**Background**

Contractors and councils that keep road banks, dykes and orchards clear now send people with brush cutters onto slopes where a ridden tractor is unsafe. They need a remote-controlled tracked mulching tractor: a machine without a seat that drives up to the growth and shreds grass, brambles and light brush, while its operator stands clear. It is looked after from a service van with hand tools, a grease gun and a 12 V supply.

**Goals**

- Cut at least 1,100 mm wide, at heights that span 50 to 75 mm, and survive hidden stones and stumps.
- Work across side slopes of up to 18 degrees with its power unit upright and the cut parallel to the ground.
- Climb 30 degrees straight up. Travel at 7 km/h on the flat.
- Lift 440 kg at the front: the mulching tool and 240 kg more.
- Work for four hours between fillings or charges, at 60 % of full power.
- Stop safely when the radio link is lost or a stop button is pressed.

**Constraints**

- Volume: 60 machines a year.
- For transport it must pass a 1,550 mm gateway, stand under 2,000 mm high, and fit a 3,200 mm trailer bed with its tool on.
- Ready to work it weighs no more than 2,200 kg.
- It works outdoors all year, in dust, mud, rain and chaff.
- The owners' other tools have flat-face hydraulic couplers to ISO 16028, size 19.
- Electrics are 12 V. Thrown objects and stopping must satisfy European machinery rules.
- This is a middle-priced professional machine: cost matters, but a lost working day matters more.
- The maker is a small builder of farm machinery that cuts, forms, machines, welds and paints metal. Foundries, forges, plastics and rubber moulders, and makers of hydraulic, engine and electronic units supply it.

# The design

## What the slope and the gate ask for

I size loads at the 2,200 kg limit. On a 30 degree climb with 10 % rolling resistance, the tracks must pull 2,200 × 9.81 × (0.50 + 0.087) = 12.7 kN. In a near-tip, one track carries all 21.6 kN.

For power I allow 25 kW per metre of the required 1.1 m cut, so 27.5 kW. Creeping uphill at 1.5 km/h adds 5.3 kW. At 80 % hydraulic efficiency that makes 41 kW.

## Keeping the body upright

| Choice | Alternative, at the brief's limits | Why it loses | Taken |
|---|---|---|---|
| Levelling | Raise one track | 1,450 mm between tracks × tan 18° = 471 mm of lift | Body swings on one lengthwise axis |
| Width | Fixed 1,550 mm | 775 mm to the tipping edge | Tracks slide, 1,410 to 1,760 mm overall with their axle ends; 875 mm to the edge |
| Power | Battery | 41 × 0.6 × 4 = 98 kWh, about 660 kg at 150 Wh/kg | Diesel, hydrostatic drives |
| Cutter | One 1,100 mm rotor | 1,100 mm deep, so the tool hangs further forward | Two staggered rotors, 815 mm deep |

The body hangs on two pins 520 mm above the ground, and two cylinders beside a hoop lean it 20 degrees each way. The deck must then lie on the slope while the body stands upright, so it has its own lengthwise pivot, also with 20 degrees each way. Stop rings in these cylinders end both movements.

## Sliding tracks that still carry the machine

Two 100 × 100 × 8 box beams a side slide in sleeves. Fully out, the track's outer edge lies 467 mm beyond the sleeve's adjusters, and 197 mm of bearing length remains. If the front beam takes everything, 21.6 kN × 0.467 m = 10.1 kN m; over a section modulus of about 76,000 mm³ that is 133 MPa, against a yield of 355 MPa. The adjuster then puts 21.6 kN × 664 mm / 197 mm = 73 kN on the sleeve's 10 mm wall, whose bending is still to be worked out. Fully in, opposite beams stop 8 mm apart, which limits the travel.

Acetal pads run at the beams' inner ends and bronze adjusters in the sleeve mouths. Only the front beam is guided fore and aft, so the two beams do not fight each other.

## Two rotors that cannot meet

Side by side, rotors with a safe gap leave an uncut strip; overlapping ones clash if a belt jumps. I set the spindles 648 mm apart on a line turned 17 degrees. The swaths overlap by 6 mm and cut 1,245 mm. Even with both knives swung to their longest reach of 317 mm, the circles stay 14 mm apart, or about 3 mm with both spindles slid fully inward to slacken their belts.

Knives hang on shoulder bolts and fold back from a stone. Rubber flaps close the front and rear. Four skids carry the deck, and their three rows of holes set 36, 58 or 80 mm at the front rotor. The deck rides 4 degrees nose-down, so the rear rotor cuts about 13 mm higher, at 49, 71 or 93 mm. Rows 7 mm higher on the skids would start it at 56 mm and miss the 50 mm asked for. On the lowest row the deck sides' rear tips clear the ground by 7 mm, and the front flap just reaches it.

## Force needed against force available

| Motion | Needed | Available at the worst position |
|---|---|---|
| Each sprocket | 12.7 kN × 0.160 m / 2 = 1.0 kN m | 1.3 rated, 1.9 peak |
| Lift | 440 kg at 1.31 m, about 190 kg of arms and carrier at 0.6 m: 6.8 kN m | 2 × 46 kN × 0.149 m = 13.7 kN m |
| Tool tilt | 440 kg at 0.62 m, carrier 100 kg at 0.2 m: 2.9 kN m | 46 kN × 0.085 m = 3.9 kN m |
| Levelling | 1,250 kg, 0.5 m above the axis, leaning 20° downhill on an 18° slope: 3.8 kN m | 34 kN × 0.33 m = 11 kN m |
| Side tilt | 440 kg, 0.1 m off centre: 0.4 kN m | 11.6 kN × 0.104 m = 1.2 kN m |
| Widening | 10.8 kN × 0.7 grip = 7.6 kN | 23 kN pulling |
| Rotors | 27.5 kW | 110 N m × 279 rad/s = 31 kW |

Track drives are bought units with motor, 15:1 reducer, brake and bearings. Their sprockets overhang the frame plate, so bent ribs above and below each motor lead the pull into the boxed frame. Each roller and idler runs on two sealed double-row bearings.

Linkage joints share a 30 mm pin. The hardest push, 62 kN from a lift or tilt cylinder, shears a fork pin at about 45 MPa. It bends the cylinder's longer base pin at about 330 MPa, so that pin's heat treatment and fatigue life must be settled.

## Sixty machines a year: plate, bar and tube

Moulds, patterns and press tools would be spread over too few machines, so the shapes come from flat plate, sections and round bar.

| Pieces | Material | Process and what it asks |
|---|---|---|
| Chassis, track frames, tub, arms, deck | S355, mostly 4 to 25 mm | Laser, some bending; flat outlines, welded |
| Sleeves, beams, cross tubes, bars | Mostly S355 sections | Sawn and drilled; square ends |
| Hoop | S355 tube 80 × 50 × 6 | Bent; one radius, both bends in one plane |
| Doors, roof, nose | DC01, 2 mm | Laser, bending; flat facets |
| Sprockets, knives, skid soles | 450 HB wear steel | Laser; soles preheated to bend, knives ground |
| Rollers, spindle housings | C45 | Turned |
| Pins, rotor spindles | 42CrMo4 | Turned; spindles also milled |
| Pivot bushes, adjusters | Phosphor bronze | Turned |
| Controller case | PA12 | Printed; no mould |

Paired pivot bosses are bored in line after welding, which removes weld distortion from the axis. Engine, pumps, cylinders, valves, cooler, winch, rubber tracks and radio are bought.

## Hoses across a moving body

Track hoses are 24 mm outside and are laid with bends of 105 mm. They drop through a 196 × 170 mm opening in the tub floor, 70 mm above the levelling axis, where leaning moves them least. Slack beyond it serves the widening. Tool hoses leave size 19 flat-face couplers and loop round the tilt axis.

The stop button and the radio's stop relays hold in two relays in series with the coil supply. Opening either centres the pumps, cuts the fuel and closes the track brakes.

Left to themselves the rotors would run on, so a brake valve in the deck motor holds them back at 100 bar once the pump centres: 30 cm³ × 100 bar / 2π = 48 N m. Both rotors together have about 0.36 kg m², so they stop in 0.36 × 279 / 48 = 2.1 s. Each belt then carries about 24 N m, against 55 N m when cutting at full power.

## Building it, and reaching it later

The chassis comes first, then cylinders and track units. The tub follows, held upright by a lock pin until the levelling cylinders are fitted. Then come winch, arms, tool carrier, tanks, engine with pumps, hoop, hood, levelling cylinders and deck.

For service the lock pin goes back in before a levelling cylinder comes off. Side doors and the removable nose open the engine bay, and the rear door opens onto the cooler. Joints are greased in place, and jack screws tension the belts.

## Check against the brief

| Target | Verdict |
|---|---|
| Cut 1,100 mm | Met: 1,245 mm |
| Height 50 to 75 mm | Met at the leading knife tips: 36 to 80 mm at the front rotor and 49 to 93 mm at the rear one, in three steps. The swaths' sides stay up to 22 mm higher; a flatter pitch is to be tried |
| Stones and stumps, all-year weather | Folding knives and sealed bearings fitted; to be tested |
| Side slope 18° | Levelling met: 20° each way for body and deck. Grip and tipping to be tested |
| Climb 30° | Torque met. Tipping backward to be worked out, also with the tool off. Grip, engine lubrication and tank pick-up to be tested |
| 7 km/h | Met: 1.008 m per turn × 132 rpm = 8.0 km/h, not under full cutting load |
| Lift 440 kg | Cylinder moments met; forward stability to be tested |
| Four hours | About 31 L can be drawn from the tank; at about 6.2 kg/h that gives 4.2 h. To be tested |
| Gate, height, trailer | Met: 1,410, 1,803 and at most about 2,950 mm |
| 2,200 kg | Estimated at 1,840 kg, but may reach about 2,080 kg with fluids. To be weighed |
| Couplers, 12 V | Met: ISO 16028 size 19; all rails 12 V |
| Stopping, thrown objects | Stop circuit and rotor brake provided; the rotors should stop in about 2.1 s. Both to be tested, once the circuit's performance level (ISO 13849-1) and the track brakes' hold on 30° are calculated |
| Cost | Not costed; needs pricing before release |

Weak spots still open:

- The 6 mm swath overlap may leave a strip in turns, and is gone once both spindles slide out 3 mm to tension the belts. Their line must turn beyond 17 degrees.
- Even drawn in, each track runs about 77 mm outside the cut. The buyer must say whether the deck has to be wider.
- The cutter can take all the engine's power, so the controller slows the tracks. Cutting full width uphill would ask (31 + 5.3) / 0.8 = 45 kW of the 41; the speed left is to be measured.
- Lifting a folded deck would drive it into the nose; only the controller prevents this. A valve that blocks the lift until the deck unfolds must be added.

The rotors' run-down time, and the jolt on the belts as the brake valve closes, are still to be tested before release.

design.py (build123d, millimetres) builds the pieces and their assembly, and ends with product, the parts list, where each made piece names the folder of its shop programs. Its other words: bodies: what moves as one, the first standing still; joins: how the copies of a body hold; joints: a tree, each at 0 in the pose drawn; stops: copies that meet at the end of a range; loops: pins that close a linkage; couples: gears, screws, belts and cables; rolls: how it runs on the floor; cables: drawn only; order: each copy with the way it comes from, and how far; show: about six seconds of the product at work; along: threaded on before the wire is fixed; yearly: how many are made in a year; spec: the ratings, loads, sizes and flows of such a product; drives: what moves each axis; tools: tool points with their payload. Part 1 of 4:

FILE: design.py
"""Radio-controlled tracked mulching tractor with a self-levelling body and a twin-rotor deck. X is forward, Y left, Z up."""
import math
from functools import cache

from build123d import *


RIGHT, LEFT = -1, 1
SIDES = {RIGHT: "right", LEFT: "left"}
UP, DOWN, FRONT, BACK = (0, 0, 1), (0, 0, -1), (1, 0, 0), (-1, 0, 0)
CLEAR = {6: 6.6, 8: 9, 10: 11, 12: 13.5, 16: 17.5}
THREAD_PITCH = {6: 1, 8: 1.25, 10: 1.5, 12: 1.75, 16: 2, 20: 2.5, 24: 3, 30: 1.5, 42: 2, 45: 1.5}
WELD_NUTS = {6: (11, 5), 8: (14, 6.5), 12: (19, 10), 16: (24, 13)}  # DIN 929: across flats, height
NUT_HOLE = {6: 8, 8: 10.5, 12: 14.8, 16: 18.8}  # for their pilots

# Pin joints: a boss or a cylinder's eye between two cheeks, or a rod's fork on one lug
PIN, PIN_HOLE, PIN_THREAD, PIN_FLATS = 30, 30.25, 24, 36
CHEEK, CHEEK_GAP, LUG, FORK = 12, 80, 20, 60
CHEEK_OFF = (CHEEK_GAP + CHEEK) / 2
BOSS_D, BOSS_L, BUSH_D, BUSH_L, LUG_BUSH_D = 64, 79, 36, 25, 38
EYE_L = 72  # of the two bosses on an axis one locates; the other, like each cylinder's eye, floats between its cheeks
PIN_SHANK, PIN_HEAD, GREASE_REACH, PIN_STOP = PIN - 0.06, 8, 45, 10

# Track units, about the middle of the track
TRACK_Y, TRACK_W, BELT, TREAD, PITCH, LINKS, TEETH = 725, 250, 24, 34, 72, 53, 14
WIDEN = (-150, 25)
SPROCKET, SPROCKET_R, IDLER, IDLER_R = (-688, 370), 150, (645, 228), 170
TOP_ROLLER, TOP_ROLLER_R = (-180, 470), 62
ROLLER_Z, ROLLER_R, END_ROLLERS = 138, 80, (-548, 307)
BOGIE_X, BOGIE_ARM, BOGIE_SWING, BOGIE_R = -119, 166, 4, 42
BOGIE_STOP, BOGIE_STOP_X = (40, 20), 60
FRAME_GAP, OUTER_T, INNER_T, DISC_T = 180, 8, 15, 20
BOGIE_GAP, BOGIE_T, YOKE_GAP, YOKE_T, WHEEL_L, IDLER_HUB_L = 158, 10, 115, 12, 152, 109
AXLE, AXLE_HOLE, AXLE_THREAD, AXLE_FLATS = 24.97, 25.25, 20, 32
SEAT, SEAT_D, BEARING_W, BEARING_IN = 30, 51.98, 20.6, 9.1  # N7 seats for a 3205 bearing behind a lip seal
TENSION_X, TENSION, YOKE_BACK, YOKE_BACK_T, YOKE_H = 160, (-55, 15), 190, 25, 60
TRACK_ROOF_L = (520, 740)  # in the middle and along the sides
BEAM_X, BEAM_Z, BEAM, BEAM_L, SLEEVE, SLEEVE_L = (-370, 225), 320, 100, 665, 130, 910
BEAM_WALL, SLEEVE_WALL, ROLLER_WAIST = 8, 10, (70, 50)
PAD_AT, PAD_SHIM, ADJUSTER_Y, ADJUSTER_D, ADJUSTER_L, SLIDE_PLAY = 32, 1, 408, 42, 28, 0.3  # pads at the beam's inner end and in the sleeve's mouth
COLLAR_T, COLLAR_W = 12, 20
SPANNER_HOLES = ((0, -13), (0, 13))
PAD_WAYS = ((UP, DOWN), (UP, DOWN, FRONT, BACK))  # only the front beam is guided fore and aft
DATA_PLATE, DATA_RIVET = (-88, 308), 68
COVER_SCREW, LASHING_EYES = 66, ((-254, 280), (448, 290))
DRIVE_PCD, SPROCKET_PCD, HUB_PCD = 200, 210, 132
DRIVE_RIB_LEG, DRIVE_RIB_H, DRIVE_RIB_T, DRIVE_RIB_BEND, DRIVE_RIB_TAPER = 170, 60, 12, 26, 70
DRIVE_RIBS = (((-500, 405), DRIVE_RIB_BEND / 2), ((-545, 185), 6))  # where each rib's bend lies, and its tilt
WIDEN_X, WIDEN_BASE_Y, WIDEN_PIN_Y = -75, 55, 580

# Chassis and levelling
SPINE_Y, SPINE_Z, SPINE_T, SHELF_T = 194, (230, 410), 12, 15
LEVEL_Z, LEVEL_X, LEAN, LEVEL_RANGE = 520, (-580, 470), 10, 20
LEVEL_FOOT, LEVEL_HEAD = (340, 420), (600, 1360)
LOCK_HOLE, PARKING_HOLE, PEDESTAL_RIB_Y = (0, -140), (-135, -145), 45  # about the levelling axis
GUARD_BOLTS = ((-870, 360), (-800, 360))
WINCH, WINCH_BOLTS = (-810, 505), [(x, y) for x in (-114.3 / 2, 114.3 / 2) for y in (-127, 127)]  # 254 x 114.3 winch pattern

# Body, upright
TUB_X, TUB_Y, FLOOR_Z, FLOOR_T, TUB_T, SILL_Z = (-674, 644), 310, 590, 8, 6, 984
HORN_L, HORN_Z = 80, 1100
HOOD_Y, SKIN, SCREEN, SHOULDER_Z, ROOF_Y, ROOF_Z = 440, 2, 1.5, 1480, 300, 1620
SKIN_Y = HOOD_Y + SKIN
HOOP_X, HOOP_W, HOOP_D, HOOP_WALL, HOOP_TOP, HOOP_R, FOOT_T = 225, 80, 50, 6, 1745, 175, 20
HOOP_LINE = SKIN_Y - HOOP_D / 2, SILL_Z + FOOT_T, HOOP_TOP - HOOP_D / 2
HOOP_BOLTS = [(HOOP_X + dx, 368) for dx in (-26, 26)]
FIREWALL_X, FIREWALL_T = HOOP_X - HOOP_W / 2, 6
RAIL_W, RAIL_T, RAIL_Y, RAIL_X = 30, 15, 270, (-840, FIREWALL_X - FIREWALL_T)
ROOF_SCREWS, TOP_DECK_SCREWS, HOUSING_SCREW = (-420, -140, 140), (-740, -570), -805
DOOR_HINGE_X, DOOR_HINGE_Z, REAR_HINGE_X, REAR_HINGE_Z = 178, (1060, 1262), -1061, (1030, 1530)
HINGE_HOLES, HINGE_RISE, LATCH_REACH, LATCH_RISE, LATCH_SWING = ((26, -20), (26, 20)), 6, 60, 12, 77
DOOR_LATCH, NOSE_LATCH, REAR_LATCHES = (-600, 966), (248, 1060), [(-1030, z) for z in (1090, 1590)]
DOOR_STOP, DOOR_STOP_BOLT, EARTH_BOLT, WASH_SLOT, DOUBLER_X = (125, 960), 20, (-104, 653), (-527, -493, 620, 765, 16), (150, 450)
DOOR_WINDOWS = ([(-540, 1055, 25), (-232, 1055, 25), (-220, 1450, 25), (-415, 1450, 40), (-540, 1210, 120)],
                [(-122, 1055, 25), (98, 1055, 25), (106, 1450, 25), (-110, 1450, 25)])
NOSE_X, NOSE_SHOULDER, NOSE_FALL, NOSE_TOP_Y = (285, 660), 1470, 160, 290
NOSE_BROW, NOSE_CHIN, NOSE_TIP, NOSE_TIP_Y = (915, 1315), (1020, 1140), (1055, 955), 255
NOSE_WINDOW = [(362, 1085, 14), (405, 1085, 14), (432, 1185, 20), (556, 1185, 20), (566, 1285, 25), (362, 1360, 20)]
CHEEK_WINDOW = [(40, 1150, 14), (175, 1135, 14), (165, 1205, 14), (40, 1260, 14)]
CROWN_VENTS = [[(50, s * 45, 20), (320, s * 45, 20), (320, s * 235, 20), (50, s * 235, 20)] for s in SIDES]
SNOUT_VENTS = [[(40, s * 45, 20), (245, s * 45, 20), (245, s * 165, 20), (40, s * 225, 20)] for s in SIDES]
BROW_VENT = [(40, -165, 20), (150, -190, 20), (150, 190, 20), (40, 165, 20)]
NOSE_SCREWS = ((615, 905), (615, 1085))
MESH_HOLE, MESH_PITCH = 14, 20
COUPLERS = ((-375, 1060), (-375, 975))
HOUSING_X, HOUSING_Y, TRAY_Z = (-1055, -850), 400, 915
HOUSING_BOLTS, GRILLE_SCREWS = ((-990, 948), (-910, 948)), [(-866, z) for z in (1010, 1280, 1550)]
REAR_X, REAR_Z = -1133, (920, 1668)
REAR_WINDOW = [(-240, 1040, 40), (240, 1040, 40), (325, 1150, 40), (325, 1590, 30), (-325, 1590, 30), (-325, 1150, 40)]
SILENCER, STOP_BUTTON = (-830, -325, 835), (-985, 1540)
AIR_CLEANER, STACK, BEACON, ANTENNA, LAMP_Y = (-660, 1505), (-690, -70), (-610, 110), (-720, 215), 195

# Under the hood
CRANK_Z, FLYWHEEL_X, BEARER_Z = 860, -10, 715
MOUNT_X, MOUNT_Y, MOUNT_H = (-540, -90), 262, 45
SAE_B, SAE_A = (101.6, 146), (82.55, 106.4)  # SAE J744 two-bolt flanges: pilot, bolt spacing
TRACK_PUMP_L, TOOL_PUMP_L, PUMP_HALF = 300, 170, 72
TAIL_MOUNT, TAIL_BOLTS, TAIL_Z = (510, 58), [(118, y) for y in (-18, 18)], CRANK_Z - PUMP_HALF - 12
PUMP_BEARER = (104, 70, 6, 14)  # span, width, thickness, inside radius
TANK, TANK_L, TANK_W, TANK_H = (440, 190), 380, 166, 590
TANK_EARS = [(x, -TANK_W / 2 - 22) for x in (-150, 0, 150)]
TANK_TOES = [(x, TANK_W / 2 + 14) for x, _ in TANK_EARS[::2]]  # beside the tub's wall, bolted from below
BATTERY, STRAP_HOLE = (100, 198), 124
FILTER, ACCUMULATOR = (45, -215), (160, -215)
TANK_PORT, TANK_SENDER, TANK_RETURN, TANK_FILTER, TANK_DRAIN = (-110, 0), (0, 50), (0, -50), (110, 0), (80, 0)
FILTER_BOWL, FILTER_EARS = 65, [(0, y) for y in (-54, 54)]
NECK, NECK_L, NECK_TURN = (-40, 532), 180, 50
FLOOR_WAY, TRAY_WAY, COWL_WAY, FRAME_WAY = (10, 206, -85, 85, 30), (160, 300, -200, 200, 25), (35, 140, -95, 35, 20), (70, 110, 270, 310, 15)  # openings for hoses
VALVE_BOLTS = [(y, z) for y in (-60, 60) for z in (1000, 1075)]
COOLER_BOLTS = [(-975, y) for y in (-170, 0, 170)]
EXHAUST_Z, BELLOWS_Z, BELLOWS_L = 1180, TRAY_Z + 10, 150
FAN_X, FAN_Z, FAN_PCD = -870, 1260, 560
CONTROLLER, RECEIVER, FUSE_BOX, INCLINOMETER, ISOLATOR = (0, 1440), (-220, 1420), (220, 1420), (0, 1560), (344, 1390)
BOX_L, BOX_W, BOX_H, BOARD_L, BOARD_W, BOARD_Z = 180, 140, 42, 140, 90, 10
BOARD_SCREWS = [(x, y) for x in (-65, 65) for y in (-40, 40)]
LID_SCREWS = [(x, y) for x in (-83, 83) for y in (-63, 63)]
BOX_EAR, GLANDS = 102, (-50, 0, 50)

# Linkage, as (x, z) on the upright body
ARM_Y, ARM_T = TUB_Y + CHEEK + CHEEK_GAP / 2, 20
ARM_PIVOT, TILT_PIVOT, LIFT_BASE, LIFT_PIN, TILT_BASE = (680, 520), (1330, 290), (550, 750), (1180, 440), (775, 605)
CHEEK_WEB, CHEEK_WEB_FALL = (570, 617), 28
CROSS_TUBES = ((803, 476), (1085, 372))
TUBE_D, TUBE_WALL = 88.9, 12.5
LIFT_RANGE, TILT_RANGE, WORK_LIFT, WORK_PITCH = 40, 115, 13, 4

# Tool carrier, tool plate and deck, lying level, about the tilt pivot
TILT_PIN, TOOL_TUBE = (131, 92), (120, 0)
ROLL_X, ROLL_Z, ROLL_TIP, ROLL_BASE = (35, 260), -135, (135, -5), (490, -115)  # the side tilt lays the deck on the slope while the body stands upright
CARRIER_Y, CARRIER_Z = 85, (-75, 52)
DECK_Y, DECK_Z, DECK_T, SIDE_T, SKIRT_Z = 635, -230, 4, 6, -345
DECK_LINE = ((-92, -364), (-62, -335), (-20, DECK_Z), (935, DECK_Z), (1005, -258), (1005, -303))
PAD_T, PAD_X, PAD_Y, PLATE_T, RIB_Y = 20, (158, 362), 445, 12, 480
PAD_BOLTS, REAR_PAD_BOLTS = (183, 337), [(ROLL_X[0], y) for y in (-150, 150)]
PLATE_BOLTS = [(x, y) for x in PAD_BOLTS for y in (-PAD_Y, PAD_Y)] + REAR_PAD_BOLTS
FLAP_T, FLAP_Y, FLAP_BOLTS = 8, DECK_Y - 3, [(0, -560 + 224 * k) for k in range(6)]
SKID_X, SOLE_Z, SOLE_T, SKID_BOLTS, SKID_STEPS = (112, 870), -433, 8, [(-65, 105), (65, 105)], (0, 22, 44)
POLE_BOLTS, POLE_FOOT, POLE_Y, POLE_LEAN, POLE_L = (60, 250), (900, -210), 600, 9.5, 990
ROTOR_X, ROTOR_Y, STAGGER, BED_T = 575, 324, 17, 12  # the rotors stand in echelon: their swaths overlap, their circles do not
BED_Z, JACK_Y, BELT_TAKE_UP, SLOT_WASHER_T = DECK_Z + BED_T, 221, 5, 2.5
HOUSING_D, HOUSING_PCD, CARRIER_PCD, CARRIER_T, KNIFE_PIVOT = 164, 136, 64, 15, 190
SPINDLE_Z, SPINDLE_SEAT, PULLEY_D, PULLEY_L, BRIDGE_Z = (-280, -185), 17, 110.7, 72, -88
MOTOR_PILOT, MOTOR_PCD, MOTOR_KNEE, MOTOR_BEND = 100, 125, 55, 40  # ISO 3019-2 four-bolt flange
BRIDGE_FOOT, COVER_FOOT, BRIDGE_Y, COVER_Y = 118, 102, 120, 420


# ---------------------------------------------------------------- sketches and features

def outline(corners):
    """A face through corners (u, v), or (u, v, radius) where a corner is rounded."""
    if isinstance(corners, Face):
        return corners
    points, runs = [Vector(*c[:2]) for c in corners], []
    for k, (corner, at) in enumerate(zip(corners, points)):
        if len(corner) == 2:
            runs.append([at])
            continue
        a, b = (points[k - 1] - at).normalized(), (points[(k + 1) % len(points)] - at).normalized()
        half, r = math.radians(a.get_angle(b)) / 2, corner[2]
        runs.append([at + a * (r / math.tan(half)), at + (a + b).normalized() * (r / math.sin(half) - r), at + b * (r / math.tan(half))])
    return closed(runs)


def closed(runs):
    """A face from corners and three-point arcs, with straight lines between them."""
    edges = []
    for run, following in zip(runs, runs[1:] + runs[:1]):
        if len(run) == 3:
            edges.append(Edge.make_three_point_arc(*run))
        if (following[0] - run[-1]).length > 1e-6:
            edges.append(Edge.make_line(run[-1], following[0]))
    return Face(Wire(edges))


def wraps(wheels):
    """The angles at which a band arrives at and leaves each wheel (u, v, radius), counter-clockwise."""
    leave = [math.atan2(b[1] - a[1], b[0] - a[0]) - math.acos((a[2] - b[2]) / math.dist(a[:2], b[:2])) for a, b in zip(wheels, wheels[1:] + wheels[:1])]
    return [(leave[k - 1], leave[k - 1] + (leave[k] - leave[k - 1]) % math.tau) for k in range(len(wheels))]


def hull(wheels, grow=0):
    """The face inside a band drawn round circles; radius 0 is a sharp corner."""
    return closed([[Vector(u + (r + grow) * math.cos(t), v + (r + grow) * math.sin(t)) for t in ((a, (a + b) / 2, b) if r + grow else (a,))]
                   for (u, v, r), (a, b) in zip(wheels, wraps(wheels))])


def rect(u0, u1, v0, v1, r=0):
    return [(u, v, r) if r else (u, v) for u, v in ((u0, v0), (u1, v0), (u1, v1), (u0, v1))]


def square(size, r=0, at=(0, 0)):
    return rect(at[0] - size / 2, at[0] + size / 2, at[1] - size / 2, at[1] + size / 2, r)


def both(half):
    """An outline that is symmetric about u = 0, from one half."""
    return half + [(-c[0], *c[1:]) for c in reversed(half)]


def circle_of(count, d, at=(0, 0), start=0):
    turns = [math.radians(start + 360 * k / count) for k in range(count)]
    return [(at[0] + d / 2 * math.cos(t), at[1] + d / 2 * math.sin(t)) for t in turns]


def plate(axis, a, b, *outlines, mode=Mode.ADD):
    """Extrudes outlines from a to b along "x" (drawn in y, z), "y" (x, z), "z" (x, y) or a plane's normal."""
    plane = {"x": Plane.YZ, "y": Plane.XZ, "z": Plane.XY}[axis] if isinstance(axis, str) else axis
    way = Vector(0, 1, 0) if isinstance(axis, str) and axis == "y" else plane.z_dir
    extrude([outline(o).moved(Pos(way * a) * plane.location) for o in outlines], amount=b - a, dir=way, mode=mode)


def cut(axis, *outlines, span=(-2000, 2000)):
    plate(axis, *span, *outlines, mode=Mode.SUBTRACT)


def rod(axis, a, b, d, *points, mode=Mode.ADD):
    plate(axis, a, b, *[Face(Wire.make_circle(d / 2, Plane(origin=(*at, 0)))) for at in points or [(0, 0)]], mode=mode)


def drill(axis, d, *points, span=(-2000, 2000)):
    rod(axis, *span, d, *points, mode=Mode.SUBTRACT)


def turned(*profile):
    """Revolves corners (diameter, z) about Z; a third number is a chamfer."""
    points, corners = [Vector(c[0] / 2, c[1]) for c in profile], []
    for k, (corner, at) in enumerate(zip(profile, points)):
        corners += [at + (points[n % len(points)] - at).normalized() * corner[2] for n in (k - 1, k + 1)] if len(corner) == 3 else [at]
    revolve(outline([(c.X, c.Y) for c in corners]).moved(Plane.XZ.location), Axis.Z)


def ends_alike(*half):
    """A turned profile that is symmetric about z = 0, from its upper half."""
    return [*half, *[(c[0], -c[1], *c[2:]) for c in reversed(half)]]


def box_tube(axis, a, b, size, wall):
    plate(axis, a, b, square(size, 2 * wall))
    cut(axis, square(size - 2 * wall, wall))


def clipped(points, origin, inward):
    kept = []
    for a, b in zip(points, points[1:] + points[:1]):
        da, db = (a - origin).dot(inward), (b - origin).dot(inward)
        kept += [a] * (da >= 0) + ([a + (b - a) * (da / (da - db))] if da * db < 0 else [])
    return kept


def folded(t, r, out, *facets):
    """Sheet of thickness t, bent with inside radius r. Facets are given by their sharp corners on one face of the sheet, and the metal
    lies toward out from the first. The first two corners of each later facet are its bend line, on an edge of an earlier one."""
    sharp = [[Vector(c) for c in facet] for facet in facets]
    flats, bends = list(sharp), []
    first = Face(Wire.make_polygon(sharp[0])).normal_at()
    normals = [first * math.copysign(1, first.dot(Vector(out)))]
    for k, (a, b, *_) in enumerate(sharp[1:], 1):
        parent = next(n for n in reversed(range(k)) if all(abs((c - sharp[n][0]).dot(normals[n])) < 1e-4 for c in (a, b)))
        along = (b - a).normalized()
        middles = [sum(sharp[n], Vector()) / len(sharp[n]) - a for n in (parent, k)]
        back, on = [(m - along * m.dot(along)).normalized() for m in middles]
        angle, axis = (-back).get_angle(on), on.cross(back).normalized()
        normals.append(normals[parent].rotate(Axis((0, 0, 0), axis), angle))
        reach = r + t if on.dot(normals[parent]) > 0 else -r
        setback = abs(reach) * math.tan(math.radians(angle) / 2)
        flats[parent], flats[k] = clipped(flats[parent], a + back * setback, back), clipped(flats[k], a + on * setback, on)
        bends.append((parent, k, a, along, back, on, setback, reach, axis, angle))
    solids = [Solid.extrude(Face(Wire.make_polygon(flat)), normal * t) for flat, normal in zip(flats, normals)]
    for parent, k, a, along, back, on, setback, reach, axis, angle in bends:
        spans = [[(c - a).dot(along) for c in flats[n] if abs((c - a).dot(way) - setback) < 1e-5] for n, way in ((parent, back), (k, on))]
        start, end = [a + back * setback + along * s for s in (max(map(min, spans)), min(map(max, spans)))]
        section = Face(Wire.make_polygon([start, end, end + normals[parent] * t, start + normals[parent] * t]))
        solids.append(Solid.revolve(section, angle, Axis(start + normals[parent] * reach, axis)))
    add(solids[0].fuse(*solids[1:], tol=1e-5))


def spot(axis, level, at):
    """The point at (u, v) in the plane across an axis."""
    return {"x": (level, *at), "y": (at[0], level, at[1]), "z": (*at, level)}[axis]


def facet(axis, level, corners):
    return [spot(axis, level, c) for c in corners]


def channel(axis, a, b, t, r, out, line):
    """Sheet from a to b along an axis, bent at each corner of a line."""
    folded(t, r, out, *[[spot(axis, a, p), spot(axis, b, p), spot(axis, b, q), spot(axis, a, q)] for p, q in zip(line, line[1:])])


def within(at, corners):
    crossings = [(a[1] > at[1]) != (b[1] > at[1]) and at[0] < a[0] + (at[1] - a[1]) * (b[0] - a[0]) / (b[1] - a[1]) for a, b in zip(corners, corners[1:] + corners[:1])]
    return sum(crossings) % 2 == 1


def screen(rim, *windows):
    """A perforated sheet that laps 14 past the corners in rim, with diamond holes behind the windows."""
    step = MESH_PITCH // 2
    columns, rows = [range(min(c[k] for c in rim) // step, max(c[k] for c in rim) // step + 1) for k in (0, 1)]
    grid = [(i * step, j * step) for j in rows for i in columns if (i + j) % 2 == 0]
    holes = [Wire.make_polygon(circle_of(4, MESH_HOLE, at)) for at in grid if any(within(at, w) for w in windows)]
    with BuildPart() as p:
        extrude(Face(hull([(*c[:2], 14) for c in rim]).outer_wire(), holes), amount=SCREEN, dir=UP, clean=False)
    return p.part


def edge_trim(way, t):
    """A rubber channel round an opening in sheet that lies between z = 0 and t."""
    def grown(by):
        return rect(*[size + k * by for size, k in zip(way, (-1, 1, -1, 1, 1))])

    with BuildPart() as p:
        plate("z", -2, 0, grown(6))
        plate("z", 0, t, grown(0))
        plate("z", t, t + 2, grown(6))
        cut("z", grown(-2))
    return p.part


def mirrored(part):
    with BuildPart() as p:
        mirror(part, Plane.XZ)
    return p.part


def slope(a, b):
    """The plane through a line from a to b in (x, z), across the machine."""
    return Plane(origin=(a[0], 0, a[1]), x_dir=(b[0] - a[0], 0, b[1] - a[1]), z_dir=(a[1] - b[1], 0, b[0] - a[0]))


# ---------------------------------------------------------------- pin joints

def hex_pin(flats, thread, tip, shank, bore=((0, PIN_HEAD),)):
    """Turned from hexagon bar: a head on z = 0, the corners of the shank, a relief, and a thread down to the tip."""
    corners, pitch, shoulder = flats / math.cos(math.pi / 6), THREAD_PITCH[thread], shank[-1][1]
    relief, start = thread - 1.5 * pitch, shoulder - 2 * pitch + 1
    turned(*bore, (flats - 1, PIN_HEAD), (corners + 1, PIN_HEAD - 2.5), (corners + 1, 0), *shank, (relief, shoulder), (relief, start), (thread, start), (thread, -tip, 2), (0, -tip))
    plate("z", -tip, PIN_HEAD, circle_of(6, corners), mode=Mode.INTERSECT)


def pin(grip):
    """Greased through its head."""
    outlet = -min(grip / 2, GREASE_REACH)
    with BuildPart() as p:
        hex_pin(PIN_FLATS, PIN_THREAD, grip + 30, [(PIN_SHANK, 0), (PIN_SHANK, 0.5 - grip, 1.5)], [(0, outlet - 4.5), (5, outlet - 3), (5, 0), (6, 0), (6, PIN_HEAD)])
        drill("x", 3, (0, outlet), span=(0, PIN))
    return p.part


def make_pivot_pin():
    return pin(CHEEK_GAP + 2 * CHEEK)


def make_fork_pin():
    return pin(FORK)


def make_pin_stop():  # welded beside a flat of a pin's head, so that the pin cannot turn
    with BuildPart() as p:
        plate("x", -15, 15, square(PIN_STOP))
    return p.part


def boss(length):
    """The two bosses of an axis are bored in line after welding."""
    with BuildPart() as p:
        turned(*ends_alike((BUSH_D, length / 2, 1), (BOSS_D, length / 2, 1)))
    return p.part


def make_pivot_boss():
    return boss(BOSS_L)


def make_floating_boss():
    return boss(EYE_L)


def make_pivot_bush():
    tight = 0.08  # pressing in closes the bore by as much
    with BuildPart() as p:
        turned((PIN + tight, 0, 0.5), (BUSH_D + tight, 0, 0.5), (BUSH_D + tight, -BUSH_L, 1), (PIN + tight, -BUSH_L, 0.5))
    return p.part


def make_lug_bush():
    with BuildPart() as p:
        turned(*ends_alike((PIN + 0.15, LUG / 2), (LUG_BUSH_D + 0.08, LUG / 2, 1)))  # sprung into its bore; the slit is left out
    return p.part


def make_grease_nipple():
    with BuildPart() as p:
        turned((0, -5.5), (6, -5.5), (6, 3), (4.5, 5), (6.5, 7.5), (4, 10), (0, 10))
        plate("z", 0, 3, circle_of(6, 8.1))
    return p.part


# ---------------------------------------------------------------- chassis

def make_chassis_spine():
    low, high = SPINE_Z
    with BuildPart() as p:
        plate("y", -SPINE_T / 2, SPINE_T / 2, [(-900, 310, 20), (-700, low), (430, low), (530, 320), (530, high, 10), (-900, high, 10)])
        cut("y", *[square(SLEEVE + 0.3, 2 * SLEEVE_WALL, (x, BEAM_Z)) for x in BEAM_X], rect(WIDEN_X - 40, WIDEN_X + 40, BEAM_Z - 40, BEAM_Z + 55, 8))
        drill("y", 12, *GUARD_BOLTS)
    return p.part


def sleeve(*axes):
    """Seamless tube, tapped for the adjusters at both mouths."""
    with BuildPart() as p:
        box_tube("y", -SLEEVE_L / 2, SLEEVE_L / 2, SLEEVE, SLEEVE_WALL)
        for axis in axes:
            drill(axis, ADJUSTER_D, *[(s * ADJUSTER_Y, 0) if axis == "x" else (0, s * ADJUSTER_Y) for s in SIDES])
    return p.part


def make_slide_sleeve():
    return sleeve("z")


def make_guide_sleeve():
    return sleeve("z", "x")


def make_sleeve_collar():  # slipped half on and welded; it backs the guide sleeve's mouth against the adjusters
    with BuildPart() as p:
        plate("y", -COLLAR_T / 2, COLLAR_T / 2, square(SLEEVE + 2 * COLLAR_W, 2 * SLEEVE_WALL + COLLAR_W))
        cut("y", square(SLEEVE + 0.3, 2 * SLEEVE_WALL))
    return p.part


def make_slide_adjuster():  # set with a pin spanner and greased through its middle
    with BuildPart() as p:
        turned((5, 0), (38, 0, 1), (38, 3), (ADJUSTER_D, 5), (ADJUSTER_D, ADJUSTER_L, 1.5), (6, ADJUSTER_L), (6, ADJUSTER_L - 8), (5, ADJUSTER_L - 8))
        drill("z", 5.5, *SPANNER_HOLES, span=(ADJUSTER_L - 8, ADJUSTER_L))
    return p.part


def make_slide_wiper():
    with BuildPart() as p:
        plate("y", -6, 6, square(SLEEVE - 2 * SLEEVE_WALL, SLEEVE_WALL))
        cut("y", square(BEAM - 0.6, 2 * BEAM_WALL - 0.3))
    return p.part


def make_chassis_web():
    with BuildPart() as p:
        plate("x", -CHEEK / 2, CHEEK / 2, rect(-SPINE_Y, SPINE_Y, -50, 50))
        drill("x", PIN_HOLE, (-WIDEN_BASE_Y, 0), (WIDEN_BASE_Y, 0))
    return p.part


def make_pedestal():
    low, high = 330 - LEVEL_Z, SPINE_Z[1] - 10 - LEVEL_Z
    with BuildPart() as p:
        plate("x", -CHEEK / 2, CHEEK / 2, hull([(-SPINE_Y, low, 0), (SPINE_Y, low, 0), (SPINE_Y, high, 0), (0, 0, 48), (-SPINE_Y, high, 0)]))
        drill("x", PIN_HOLE, (0, 0), LOCK_HOLE, PARKING_HOLE)
    return p.part


def make_pedestal_rib():  # leads the body's fore-and-aft force from the locating pivot into the front sleeve
    rear, front = BEAM_X[1] + SLEEVE / 2, LEVEL_X[1] - CHEEK_GAP / 2 - CHEEK
    with BuildPart() as p:
        plate("y", -6, 6, [(rear, BEAM_Z - 42), (front, 330), (front, LEVEL_Z + 15), (front - 18, LEVEL_Z + 15), (rear, BEAM_Z + 42)])
    return p.part


def make_belly_plate():
    with BuildPart() as p:
        plate("z", -5, 0, rect(-700, 430, -SPINE_Y - 20, SPINE_Y + 20, 15))
        drill("z", 40, (-560, 0), (-220, 0), (70, 0), (350, 0))  # drains
    return p.part


def make_levelling_foot():
    base = BEAM_Z + SLEEVE / 2 - LEVEL_FOOT[1]
    with BuildPart() as p:
        plate("x", -LUG / 2, LUG / 2, hull([(-65, base, 0), (24, base, 0), (0, 0, 34)]))
        drill("x", LUG_BUSH_D)
    return p.part


def make_winch_shelf():
    with BuildPart() as p:
        plate("z", 0, SHELF_T, rect(-80, 90, -SPINE_Y - 20, SPINE_Y + 20, 10))
        drill("z", CLEAR[12], *WINCH_BOLTS)
    return p.part


def make_rear_guard():
    y = SPINE_Y + SPINE_T + 0.2
    with BuildPart() as p:
        channel("z", 322, 398, 10, 30, (0, -1, 0), [(-770, -y), (-965, -y), (-965, y), (-770, y)])
        drill("y", CLEAR[12], *GUARD_BOLTS)
    return p.part


# ---------------------------------------------------------------- track units

TRACK_WHEELS = [(*SPROCKET, SPROCKET_R), (END_ROLLERS[0], ROLLER_Z, ROLLER_R), (*IDLER, IDLER_R), (*TOP_ROLLER, TOP_ROLLER_R)]
FRAME_AXLES, BOGIE_PIVOT = [*[(x, ROLLER_Z) for x in END_ROLLERS], TOP_ROLLER], (BOGIE_X, ROLLER_Z)
COVER_HOLES = [(x + dx, BEAM_Z) for x in BEAM_X for dx in (-COVER_SCREW, COVER_SCREW)]


def frame_plate(t, tail):
    """A side of the track frame. Its notches stay clear of the bogie's axles."""
    notch = ROLLER_Z + 46
    notches = [c for x in (BOGIE_X - BOGIE_ARM, BOGIE_X + BOGIE_ARM) for c in ((x - 70, 105, 15), (x - 40, notch, 15), (x + 40, notch, 15), (x + 70, 105, 15))]
    x, z = TOP_ROLLER
    plate("y", -t / 2, t / 2, [(-590, 105, 25), *notches, (400, 105, 100), (700, 128, 70), (770, 205, 70), (762, 300, 70), (655, 368, 90),
                               (x + 75, 432, 25), (x + 32, z + 32, 25), (x - 32, z + 32, 25), (x - 75, 440, 25), *tail])
    cut("y", *[square(BEAM + 0.3, 2 * BEAM_WALL, (x, BEAM_Z)) for x in BEAM_X])
    drill("y", AXLE_HOLE, *FRAME_AXLES)
    drill("y", PIN_HOLE, BOGIE_PIVOT)


def make_track_outer_plate():
    with BuildPart() as p:
        frame_plate(OUTER_T, [(-480, 440, 15), (-480, 235, 40), (-590, 170, 25)])
        drill("y", 8, *COVER_HOLES)
        drill("y", NUT_HOLE[16], *LASHING_EYES)
        drill("y", 4.1, *pair(DATA_PLATE, DATA_RIVET))
    return p.part


def make_data_plate():
    with BuildPart() as p:
        plate("y", -1.5, 0, rect(-78, 78, -52, 52, 14))
        drill("y", 4.1, *pair((0, 0), DATA_RIVET))
    return p.part


def make_track_inner_plate():
    with BuildPart() as p:
        frame_plate(INNER_T, [(-520, 440, 60), (-628, 496, 70), (-748, 496, 90), (-814, 425, 90), (-814, 300, 90), (-590, 170, 25)])
        drill("y", 160.4, SPROCKET)
        cut("y", rect(*FRAME_WAY))
        drill("y", CLEAR[12], *circle_of(8, DRIVE_PCD, SPROCKET))
    return p.part


def make_drive_rib():  # above and below the track motor, it carries the sprocket's overhung pull into the boxed part of the frame
    half = math.radians(DRIVE_RIB_BEND / 2)
    profile = [(0, 0), (0, DRIVE_RIB_H), (DRIVE_RIB_LEG - DRIVE_RIB_TAPER, DRIVE_RIB_H), (DRIVE_RIB_LEG, DRIVE_RIB_T), (DRIVE_RIB_LEG, 0)]
    with BuildPart() as p:
        folded(DRIVE_RIB_T, 3 * DRIVE_RIB_T, UP, *[[(k * along * math.cos(half), y, along * math.sin(half)) for along, y in profile] for k in SIDES])
    return p.part


def make_track_roof():  # its two prongs reach past the idler's rim and stiffen the frame's sides
    half, (root, tip) = FRAME_GAP / 2, TRACK_ROOF_L
    with BuildPart() as p:
        plate("z", 0, 5, ends_alike((0, half), (tip, half), (tip, half - 25), (root, 25, 20)))
    return p.part


def make_track_tail():
    with BuildPart() as p:
        channel("y", -FRAME_GAP / 2, FRAME_GAP / 2, 5, 10, UP, [(-265, 425), (-465, 425), (-465, 245)])
    return p.part


def make_tensioner_seat():
    with BuildPart() as p:
        plate("x", -12, 0, rect(-FRAME_GAP / 2, FRAME_GAP / 2, -42, 42))
        drill("x", CLEAR[12], (-52, 0), (52, 0))
        drill("x", 32)
    return p.part


def make_yoke_guide():
    with BuildPart() as p:
        plate("x", 385, 680, rect(-15, 15, -5, 5))
    return p.part


def make_slide_beam():
    with BuildPart() as p:
        box_tube("z", 0, BEAM_L, BEAM, BEAM_WALL)
        drill("x", 20, (0, PAD_AT))
        drill("y", 20, (0, PAD_AT))
    return p.part


def make_slide_pad():
    head = (SLEEVE - BEAM) / 2 - SLEEVE_WALL - PAD_SHIM - SLIDE_PLAY
    with BuildPart() as p:
        turned((0, head), (60, head, 1), (60, 0), (20.08, 0), (20.08, -11, 1), (0, -11))
    return p.part


def make_pad_shim():  # stacked from none to 3 thick, to suit the sleeve as measured
    return ring(20.5, 60, PAD_SHIM)


def make_widening_lug():
    base = TRACK_Y - FRAME_GAP / 2 - INNER_T - WIDEN_PIN_Y
    with BuildPart() as p:
        plate("x", -LUG / 2, LUG / 2, hull([(0, 0, 34), (base, -50, 0), (base, 50, 0)]))
        drill("x", LUG_BUSH_D)
    return p.part


def make_beam_cover():
    with BuildPart() as p:
        plate("y", -2, 2, rect(-82, 82, -72, 72, 24))
        drill("y", CLEAR[8], (-COVER_SCREW, 0), (COVER_SCREW, 0))
    return p.part


def wheel(length, *outside):
    """A wheel's body, with a seat for a bearing and its seal in each end."""
    with BuildPart() as p:
        turned(*ends_alike((44, length / 2 - SEAT), (SEAT_D, length / 2 - SEAT), (SEAT_D, length / 2, 1), *outside))
    return p.part


def roller(radius):
    return wheel(WHEEL_L, (2 * radius, WHEEL_L / 2, 3), (2 * radius, ROLLER_WAIST[1]), ROLLER_WAIST)


def make_track_roller():
    return roller(ROLLER_R)


def make_top_roller():
    return roller(TOP_ROLLER_R)


def make_idler_hub():
    return wheel(IDLER_HUB_L, (68, IDLER_HUB_L / 2, 1))


def make_idler_disc():
    with BuildPart() as p:
        rod("z", -DISC_T / 2, DISC_T / 2, 2 * IDLER_R)
        drill("z", 68.4)
        drill("z", 80, *circle_of(6, 205))
    return p.part


def axle(d, flats, grip, beyond=32):
    """It lies in a hole of each plate. Its shank ends short, so that the nut draws the plates onto the spacers and inner rings."""
    with BuildPart() as p:
        hex_pin(flats, AXLE_THREAD, grip + beyond, [(d, 0), (d, 1.5 - grip, 1)])
    return p.part


def make_roller_axle():
    return axle(AXLE, AXLE_FLATS, INNER_T + FRAME_GAP + OUTER_T)


def make_bogie_axle():
    return axle(AXLE, AXLE_FLATS, BOGIE_GAP + 2 * BOGIE_T)


def make_idler_axle():
    return axle(AXLE, AXLE_FLATS, YOKE_GAP + 2 * YOKE_T, 17)


def make_bogie_pin():
    return axle(PIN_SHANK, PIN_FLATS, INNER_T + FRAME_GAP + OUTER_T)


def distance_ring(length):
    with BuildPart() as p:
        turned(*[(d, z, 0.5) for d, z in rect(25.2, 32, 0, length)])
    return p.part


def wheel_spacer(gap):  # between an inner ring and the frame; the seal's lip runs on it
    return distance_ring((gap - WHEEL_L) / 2 + BEARING_IN - 0.3)


def make_long_wheel_spacer():
    return wheel_spacer(FRAME_GAP)


def make_short_wheel_spacer():
    return wheel_spacer(BOGIE_GAP)


def make_roller_distance_tube():  # the bearings are pressed in against it, and stay clear of the wheel's shoulders
    return distance_ring(WHEEL_L - 2 * (BEARING_IN + BEARING_W))


def make_idler_distance_tube():
    return distance_ring(IDLER_HUB_L - 2 * (BEARING_IN + BEARING_W))


def make_bogie_tube():
    with BuildPart() as p:
        turned(*ends_alike((32, BOGIE_GAP / 2 + 10 - BUSH_L), (BUSH_D, BOGIE_GAP / 2 + 10 - BUSH_L), (BUSH_D, BOGIE_GAP / 2 + 10, 1),
                           (52, BOGIE_GAP / 2 + 10, 1), (52, BOGIE_GAP / 2), (58, BOGIE_GAP / 2)))
        drill("x", 6, span=(0, 30))
    return p.part


def make_bogie_plate():
    """Its edges fall by the angle of its swing, and so land flat on the stops."""
    end = BOGIE_R - BOGIE_ARM * math.sin(math.radians(BOGIE_SWING))
    with BuildPart() as p:
        plate("y", -BOGIE_T / 2, BOGIE_T / 2, hull([(-BOGIE_ARM, 0, end), (0, 0, BOGIE_R), (BOGIE_ARM, 0, end), (0, 0, BOGIE_R)]))
        drill("y", 52.4)
        drill("y", AXLE_HOLE, *pair((0, 0), BOGIE_ARM))
    return p.part


def make_bogie_stop():
    width, height = BOGIE_STOP
    with BuildPart() as p:
        plate("y", -FRAME_GAP / 2, FRAME_GAP / 2, rect(-width / 2, width / 2, -height / 2, height / 2))
    return p.part


def make_idler_yoke_leg():
    with BuildPart() as p:
        plate("y", -YOKE_T / 2, YOKE_T / 2, hull([(-YOKE_BACK, -YOKE_H / 2, 0), (0, 0, YOKE_H / 2), (-YOKE_BACK, YOKE_H / 2, 0)]))
        drill("y", AXLE_HOLE)
    return p.part


def make_yoke_shoe():  # with the yoke's back, it takes the idler's side force to the frame
    with BuildPart() as p:
        plate("y", -10, 10, rect(-95, -35, 6 - YOKE_H / 2, YOKE_H / 2 - 6, 8))
    return p.part


def make_idler_yoke_back():
    with BuildPart() as p:
        plate("x", -YOKE_BACK_T, 0, rect(0.5 - FRAME_GAP / 2, FRAME_GAP / 2 - 0.5, -YOKE_H / 2, YOKE_H / 2))
        drill("x", CLEAR[16])
    return p.part


def make_sprocket():
    with BuildPart() as p:
        with BuildSketch(Plane.XY.offset(-DISC_T / 2)):
            Circle(SPROCKET_R)
            with PolarLocations(0, TEETH):
                add(outline([(SPROCKET_R - 5, -18), (SPROCKET_R + 24, -7, 5), (SPROCKET_R + 24, 7, 5), (SPROCKET_R - 5, 18)]))
        extrude(amount=DISC_T)
        drill("z", 166.4)
        drill("z", 14, *circle_of(8, SPROCKET_PCD))
    return p.part


def make_hub_disc():
    with BuildPart() as p:
        rod("z", 0, 8, 264)
        drill("z", 80.4)
        drill("z", CLEAR[16], *circle_of(5, HUB_PCD))
    return p.part


def track_stations(shift):
    """A place on the inside of the track at each link: x along it, z outward. Link 0 lies where the track meets the sprocket."""
    cord, runs = PITCH * TEETH / math.tau - SPROCKET_R, []
    for k, (wheel_at, (a, b)) in enumerate(zip(TRACK_WHEELS, wraps(TRACK_WHEELS))):
        following = TRACK_WHEELS[(k + 1) % len(TRACK_WHEELS)]
        straight = math.sqrt(math.dist(wheel_at[:2], following[:2]) ** 2 - (wheel_at[2] - following[2]) ** 2)
        runs.append((wheel_at, a, (b - a) * (wheel_at[2] + cord), straight))
    total = sum(arc + straight for *_, arc, straight in runs)
    for link in range(LINKS):
        s = (link + shift) * total / LINKS
        for (x, z, r), a, arc, straight in runs:
            if s <= arc + straight:
                turn = a + min(s, arc) / (r + cord)
                out, along = Vector(math.cos(turn), 0, math.sin(turn)), Vector(-math.sin(turn), 0, math.cos(turn))
                yield Plane(Vector(x, 0, z) + out * r + along * max(s - arc, 0), along, out).location
                break
            s -= arc + straight


def make_rubber_track():
    def tapered(root, tip, z0, z1):
        return Solid.make_loft([Wire.make_polygon(facet("z", z0, root)), Wire.make_polygon(facet("z", z1, tip))], ruled=True)

    def bar(s, half, inner, outer):
        return [(y / 4 - 17 + dx, s * y) for dx, y in ((-half, inner), (half, inner), (half, outer), (-half, outer))]

    edge = TRACK_W / 2
    lugs = {s: tapered(bar(s, 23, 14, edge - 1), bar(s, 10, 24, edge - 5), BELT - 10, BELT + TREAD + 1) for s in SIDES}
    horns = {s: tapered(rect(-15, 15, s * 14, s * 42), rect(-8, 8, s * 17, s * 32), 3, -22) for s in SIDES}
    with BuildPart() as p:
        plate("y", -edge, edge, hull(TRACK_WHEELS, BELT))
        cut("y", hull(TRACK_WHEELS))
        with Locations(*track_stations(0)):
            Box(38, 25, 2 * BELT + 4, mode=Mode.SUBTRACT)
        add([lugs[s].moved(at) for s in SIDES for at in track_stations(0.5 + s / 4)] + [horns[s].moved(at) for s in SIDES for at in track_stations(0.5)])
        plate("y", -edge - 1, edge + 1, hull(TRACK_WHEELS, BELT + TREAD), mode=Mode.INTERSECT)
    return p.part


def make_track_drive_case():
    seat = -FRAME_GAP / 2
    with BuildPart() as p:
        turned((0, -185), (130, -185, 6), (130, -130), (160, -130, 2), (160, seat), (228, seat, 1), (228, seat + 22, 2), (176, seat + 22), (176, -45), (110, -45), (110, 40), (0, 40))
        drill("z", 12, *circle_of(8, DRIVE_PCD))
        rod("z", -197, -185, 30, (25, -18), (25, 18))
    return p.part


def make_track_drive_hub():
    with BuildPart() as p:
        turned((0, 40.1), (110.1, 40.1), (110.1, -44.9), (176, -44.9), (176, -30), (236, -30, 2), (236, -DISC_T / 2), (166, -DISC_T / 2), (166, 88, 1), (80, 88), (80, 106, 4), (0, 106))
        drill("z", 12, *circle_of(8, SPROCKET_PCD))
        drill("z", 16, *circle_of(5, HUB_PCD), span=(56, 88))
    return p.part


def make_tensioner_barrel():
    with BuildPart() as p:
        rod("z", 18, 195, 59)
        plate("z", 0, 18, rect(-30, 30, -68, 68, 14))
        drill("z", 50, span=(130 + TENSION[0], 160 + TENSION[1]))
        drill("z", 32.1, span=(100, 200))
        drill("z", 12, (0, -52), (0, 52))
    return p.part


def make_tensioner_rod():
    end = IDLER[0] - YOKE_BACK - YOKE_BACK_T - TENSION_X
    with BuildPart() as p:
        rod("z", 130, 160, 49.9)
        rod("z", 160, end, 32)
        drill("z", 16, span=(end - 26, end))
    return p.part


def make_lashing_eye():
    with BuildPart() as p:
        with Locations((-26, 0, 14)):
            Torus(26, 7)
        plate("z", 0, 28, square(34, 8))
        rod("z", -24, 0, 16)
    return p.part


def make_winch_frame():
    foot = SPINE_Z[1] + SHELF_T - WINCH[1]
    with BuildPart() as p:
        for a, b in ((-147, -107), (107, 147)):
            plate("y", a, b, hull([(-72, foot, 0), (72, foot, 0), (0, 0, 78)]))
        rod("y", -107, 107, 14, *pair((0, -62), 62))
        rod("y", -255, -147, 146)
        rod("y", -263, -255, 110)
        rod("y", -260, -255, 10, *circle_of(10, 130))
        rod("z", 60, 92, 28, (0, -205))  # free-spool lever
        rod("z", 92, 112, 10, (0, -205))
        rod("x", -8, 52, 13, (-205, 112))
        rod("y", 147, 270, 100)
        drill("y", 40.1, span=(-130, 130))
        drill("z", 12, *WINCH_BOLTS, span=(foot, foot + 22))
    return p.part


def make_winch_drum():
    with BuildPart() as p:
        rod("y", -128, 128, 40)
        rod("y", -100, 100, 110)
        for a, b in ((-106.8, -100), (100, 106.8)):
            rod("y", a, b, 146)
    return p.part


# ---------------------------------------------------------------- tub and hoop

FLARE_Z = (810, 935)


def tank_spot(s, at):
    """A point of a tank's plan, on the tub's floor."""
    return TANK[0] + s * at[0], s * (TANK[1] + at[1])


def make_tub_floor():
    with BuildPart() as p:
        plate("z", 0, FLOOR_T, rect(*TUB_X, -TUB_Y, TUB_Y))
        cut("z", rect(*FLOOR_WAY))
        drill("z", 50, (-360, 0), *[tank_spot(s, TANK_DRAIN) for s in SIDES])  # under the drain plugs
        drill("z", 8, *[tank_spot(s, at) for s in SIDES for at in TANK_EARS], *[(BATTERY[0] + s * STRAP_HOLE, BATTERY[1]) for s in SIDES])
        drill("z", CLEAR[8], *[tank_spot(s, at) for s in SIDES for at in TANK_TOES])
        drill("z", NUT_HOLE[16], FILTER, ACCUMULATOR)
    return p.part


def make_tub_lug():
    top = FLOOR_Z - LEVEL_Z
    with BuildPart() as p:
        plate("x", -LUG / 2, LUG / 2, hull([(0, 0, 54), (TUB_Y, top - 15, 0), (TUB_Y, top, 0), (-TUB_Y, top, 0), (-TUB_Y, top - 15, 0)]))
        plate("x", -LUG / 2, LUG / 2, hull([(0, 0, 44), (*LOCK_HOLE, 32)]))
        drill("x", BOSS_D + 0.4)
        drill("x", PIN + 1, LOCK_HOLE)
    return p.part


def make_floor_rib():
    with BuildPart() as p:
        plate("x", -6, 6, both([(TUB_Y, 0), (TUB_Y, -30), (250, -60)]))
        drill("x", 20, (BATTERY[1], 0))  # clears the battery strap's bolt
    return p.part


@cache
def make_right_tub_side():
    (rear, front), (low, high), end, floor = TUB_X, FLARE_Z, NOSE_X[0] - 5, FLOOR_Z + FLOOR_T
    horn = [(end, floor), (front, floor), (front, HORN_Z), (front - 20, HORN_Z), (front - HORN_L, low - 12, 40), (end, low - 12)]
    with BuildPart() as p:
        folded(TUB_T, 14, (0, 1, 0), facet("y", -TUB_Y, [(rear, floor), (front, floor), (front, low - 12), (end, low - 12), (end, low), (rear, low)]),
               [(rear, -TUB_Y, low), (end, -TUB_Y, low), (end, -SKIN_Y, high), (rear, -SKIN_Y, high)],
               facet("y", -SKIN_Y, rect(rear, end, high, SILL_Z)))
        plate("y", -TUB_Y, TUB_T - TUB_Y, horn)  # braces the front wall under the nose
        drill("y", 56, LIFT_BASE)
        drill("y", 6, DOOR_LATCH)
        drill("y", CLEAR[8], *pair(DOOR_STOP, DOOR_STOP_BOLT))
        drill("y", NUT_HOLE[12], EARTH_BOLT)
        cut("y", rect(*WASH_SLOT))
    return p.part


def make_left_tub_side():
    return mirrored(make_right_tub_side())


def make_tub_doubler():
    with BuildPart() as p:
        plate("y", -1.5, 1.5, rect(*DOUBLER_X, FLOOR_Z + 16, FLARE_Z[0] - 16, 5))
    return p.part


def make_door_stop():
    with BuildPart() as p:
        plate("y", -4, 4, rect(-34, 34, -13, 58, 8))
        drill("y", 8, *pair((0, 0), DOOR_STOP_BOLT))
    return p.part


def make_tub_rear_wall():
    with BuildPart() as p:
        plate("x", -TUB_T, 0, both([(TUB_Y, FLOOR_Z), (TUB_Y, FLARE_Z[0]), (415, TRAY_Z - 5), (415, TRAY_Z)]))
    return p.part


def make_tub_front_wall():
    x = TUB_X[1] + TUB_T
    with BuildPart() as p:
        folded(TUB_T, 14, BACK, facet("x", x, both([(TUB_Y, FLOOR_Z), (TUB_Y, 805), (400, 880), (HOOD_Y - 0.1, 880), (HOOD_Y - 0.1, 1115)])),
               *[facet("y", s * (HOOD_Y - 0.1), [(x, 880), (x, 1115), (x - 60, 1115), (x - 60, 880)]) for s in SIDES])
        drill("y", 6, *NOSE_SCREWS)
        drill("x", 30.6, *COUPLERS)
        drill("x", CLEAR[8], *VALVE_BOLTS)
    return p.part


def make_nose_tray():
    with BuildPart() as p:
        channel("x", 0, 335, 3, 4, (0, 1, 0), [(-235, 150), (-235, 0), (235, 0), (235, 150)])
        cut("z", rect(*TRAY_WAY))
    return p.part


def make_engine_bearer():
    half = (MOUNT_X[1] - MOUNT_X[0]) / 2
    with BuildPart() as p:
        channel("x", -half - 45, half + 45, 6, 14, DOWN, [(TUB_Y - TUB_T, BEARER_Z), (205, BEARER_Z), (205, FLOOR_Z + FLOOR_T)])
        drill("z", NUT_HOLE[12], (-half, MOUNT_Y), (half, MOUNT_Y))
    return p.part


def make_pump_bearer():
    (span, width, t, r), floor, top = PUMP_BEARER, FLOOR_Z + FLOOR_T, TAIL_Z - MOUNT_H
    with BuildPart() as p:
        channel("y", -width / 2, width / 2, t, r, FRONT, both([(-span / 2, floor), (-span / 2, top)]))
        drill("z", NUT_HOLE[12])
    return p.part


def make_pump_foot():  # carries the pumps' tail on a fifth mount
    x, y = TAIL_MOUNT[0] - FLYWHEEL_X - TRACK_PUMP_L, TAIL_MOUNT[1]
    with BuildPart() as p:
        plate("z", -12, 0, hull([(*TAIL_BOLTS[0], 20), (x, y, 26), (*TAIL_BOLTS[1], 20)]))
        drill("z", CLEAR[10], *TAIL_BOLTS)
        drill("z", CLEAR[12], (x, y))
    return p.part


def make_arm_cheek():
    with BuildPart() as p:
        plate("y", -CHEEK / 2, CHEEK / 2, hull([(470, 610, 15), (*ARM_PIVOT, 45), (*LIFT_BASE, 42), (470, 775, 15)]))
        drill("y", PIN_HOLE, ARM_PIVOT, LIFT_BASE)
    return p.part


def make_cheek_web():  # a closed section, which takes the lifting couple from the outer cheek to the inner one
    with BuildPart() as p:
        box_tube("y", -CHEEK_GAP / 2, CHEEK_GAP / 2, BEAM, BEAM_WALL)
        drill("z", 6, (28, 0), span=(-BEAM / 2, 0))  # vent and drain
    return p.part


def make_cooler_bracket():
    with BuildPart() as p:
        plate("y", -4, 4, [(0, 0), (-350, 0), (-350, -30, 10), (-20, -190), (0, -190)])
    return p.part

SILENCER_BOLTS = [(SILENCER[0] + dx, SILENCER[1]) for dx in (-20, 25)]
SILENCER_INLET = (SILENCER[0] + 85, SILENCER[1])


def make_cooler_tray():
    y = HOUSING_Y - 3.1
    with BuildPart() as p:
        channel("x", HOUSING_X[0] + 5, TUB_X[0], 5, 6, (0, 1, 0), [(-y, TRAY_Z + 52), (-y, TRAY_Z), (y, TRAY_Z), (y, TRAY_Z + 52)])
        drill("y", NUT_HOLE[8], *HOUSING_BOLTS)
        drill("z", CLEAR[12], *COOLER_BOLTS)
        drill("z", CLEAR[8], *SILENCER_BOLTS)
        drill("z", 56, SILENCER_INLET)
    return p.part


def make_hoop_seat():
    with BuildPart() as p:
        plate("z", -FOOT_T, 0, rect(-50, 50, 320, SKIN_Y - TUB_T))
        drill("z", 16, *[(x - HOOP_X, y) for x, y in HOOP_BOLTS])
    return p.part


def make_hoop_gusset():  # leads the levelling cylinder's force from the hoop down to the floor rib
    (low, high), wall, edge, floor, seat = FLARE_Z, TUB_Y - TUB_T, SKIN_Y - TUB_T - 12, FLOOR_Z + FLOOR_T, SILL_Z - FOOT_T
    rise = (high - low) / (SKIN_Y - TUB_Y)
    flare = [(y, low + (y - TUB_Y) * rise + TUB_T * math.hypot(1, rise)) for y in (wall, edge)]
    with BuildPart() as p:
        plate("x", -6, 6, [(232, floor), (wall - 10, floor), (wall, floor + 10), *flare, (edge, seat), (325, seat), (232, 840, 60)])
    return p.part


def make_hoop_foot():
    with BuildPart() as p:
        plate("z", 0, FOOT_T, rect(-48, 48, 322, SKIN_Y + 4, 5))
        drill("z", CLEAR[16], *[(x - HOOP_X, y) for x, y in HOOP_BOLTS])
        drill("z", 12, (0, SKIN_Y - HOOP_D / 2))  # vent
    return p.part


def hinge_holes(x, heights, way):
    return [(x + way * dx, z + dz) for z in heights for dx, dz in HINGE_HOLES]


def make_guard_hoop():
    y, low, high = HOOP_LINE
    with BuildPart() as p:
        with BuildLine(Plane.YZ.offset(HOOP_X)):
            FilletPolyline((-y, low), (-y, high), (y, high), (y, low), radius=HOOP_R)
        with BuildSketch(Plane(origin=(HOOP_X, -y, low))):
            RectangleRounded(HOOP_W, HOOP_D, 2 * HOOP_WALL)
            RectangleRounded(HOOP_W - 2 * HOOP_WALL, HOOP_D - 2 * HOOP_WALL, HOOP_WALL, mode=Mode.SUBTRACT)
        sweep()
        for s in SIDES:
            drill("y", 6, *hinge_holes(DOOR_HINGE_X, DOOR_HINGE_Z, 1), NOSE_LATCH, span=sorted((s * y, s * 500)))
        drill("x", 6, (-LAMP_Y, high), (LAMP_Y, high), span=(HOOP_X, 400))
    return p.part


def make_lifting_eye():
    with BuildPart() as p:
        plate("y", -6, 6, hull([(-30, 0, 0), (30, 0, 0), (0, 30, 28)]))
        drill("y", 32, (0, 30))
    return p.part


def make_levelling_lug():
    root = SKIN_Y - 30 - LEVEL_HEAD[0]
    with BuildPart() as p:
        plate("x", -CHEEK / 2, CHEEK / 2, hull([(root, -55, 0), (0, 0, 34), (root, 85, 0)]))
        drill("x", PIN_HOLE)
    return p.part


def pair(at, half):
    return [(at[0] - half, at[1]), (at[0] + half, at[1])]


def make_firewall():
    with BuildPart() as p:
        plate("x", -FIREWALL_T, 0, both([(270, 1290, 30), (270, 1240, 10), (410, 1240, 10), (410, 1500), (ROOF_Y - 5, ROOF_Z)]))  # arched over the fillers, hoses and cables
        drill("x", 6, *pair(CONTROLLER, BOX_EAR), *pair(RECEIVER, 72), *pair(FUSE_BOX, 72), *pair(INCLINOMETER, 42), *pair(ISOLATOR, 42))
    return p.part


def make_roof_rail():
    with BuildPart() as p:
        plate("x", *RAIL_X, rect(-RAIL_W / 2, RAIL_W / 2, -RAIL_T / 2, RAIL_T / 2))
        drill("z", 6, *[(x, 0) for x in (*ROOF_SCREWS, *TOP_DECK_SCREWS, HOUSING_SCREW)])
    return p.part


# ---------------------------------------------------------------- hood

def on_rails(*xs):
    return [(x, s * RAIL_Y) for x in xs for s in SIDES]


@cache
def make_right_door():
    rear, front, low, knee, top, y = -640, DOOR_HINGE_X - 6, SILL_Z + 4, 1220, -480, -HOOD_Y
    rake = [(rear + (top - rear) * f, knee + (SHOULDER_Z - knee) * f) for f in (0.03, 0.92)]
    returns = [[(a[0], y, a[1]), (b[0], y, b[1]), (b[0], y + 32, b[1]), (a[0], y + 32, a[1])] for a, b in (((rear, low), (rear, knee - 8)), rake)]
    with BuildPart() as p:
        folded(SKIN, 10, (0, -1, 0), facet("y", y, [(rear, low), (front, low), (front, SHOULDER_Z), (top, SHOULDER_Z), (rear, knee)]), *returns,
               [(top, y, SHOULDER_Z), (front, y, SHOULDER_Z), (front, -ROOF_Y, ROOF_Z), (-455, -ROOF_Y, ROOF_Z)])
        cut("y", *DOOR_WINDOWS)
        drill("y", CLEAR[6], *hinge_holes(DOOR_HINGE_X, DOOR_HINGE_Z, -1), (DOOR_LATCH[0], DOOR_LATCH[1] + LATCH_REACH))
    return p.part


def make_left_door():
    return mirrored(make_right_door())


def make_door_screen():
    rear, front = DOOR_WINDOWS
    return screen([rear[0], front[1], front[2], rear[3], rear[4]], rear, front)


def make_roof():
    with BuildPart() as p:
        plate("z", 0, SKIN, rect(-455, FIREWALL_X, 0.2 - ROOF_Y, ROOF_Y - 0.2, 4))
        drill("z", CLEAR[6], *on_rails(*ROOF_SCREWS))
    return p.part


NOSE_KNEE = (NOSE_X[1], ROOF_Z - NOSE_FALL)
CROWN, SNOUT, BROW = slope((NOSE_X[0], ROOF_Z), NOSE_KNEE), slope(NOSE_KNEE, NOSE_BROW), slope(NOSE_BROW, NOSE_CHIN)
TAPER = (HOOD_Y - NOSE_TIP_Y) / (NOSE_TIP[0] - NOSE_X[1])


def cheek_plane(s):
    return Plane(origin=(NOSE_X[1], s * HOOD_Y, 0), x_dir=(1, -s * TAPER, 0), z_dir=(-s * TAPER, -1, 0))


def on_cheek(x, z):
    return Vector(x, (x - NOSE_X[1]) * TAPER - HOOD_Y, z)


def nose_corners():
    """The bevel between the right cheek and the top: shoulder, chin, brow and knee, all in one plane."""
    shoulder, chin, knee = on_cheek(NOSE_X[1], NOSE_SHOULDER - NOSE_FALL), on_cheek(*NOSE_CHIN), Vector(spot("y", -NOSE_TOP_Y, NOSE_KNEE))
    normal, brow = (chin - shoulder).cross(knee - shoulder), Vector(spot("y", 0, NOSE_BROW))
    return shoulder, chin, brow + Vector(0, (shoulder - brow).dot(normal) / normal.Y, 0), knee
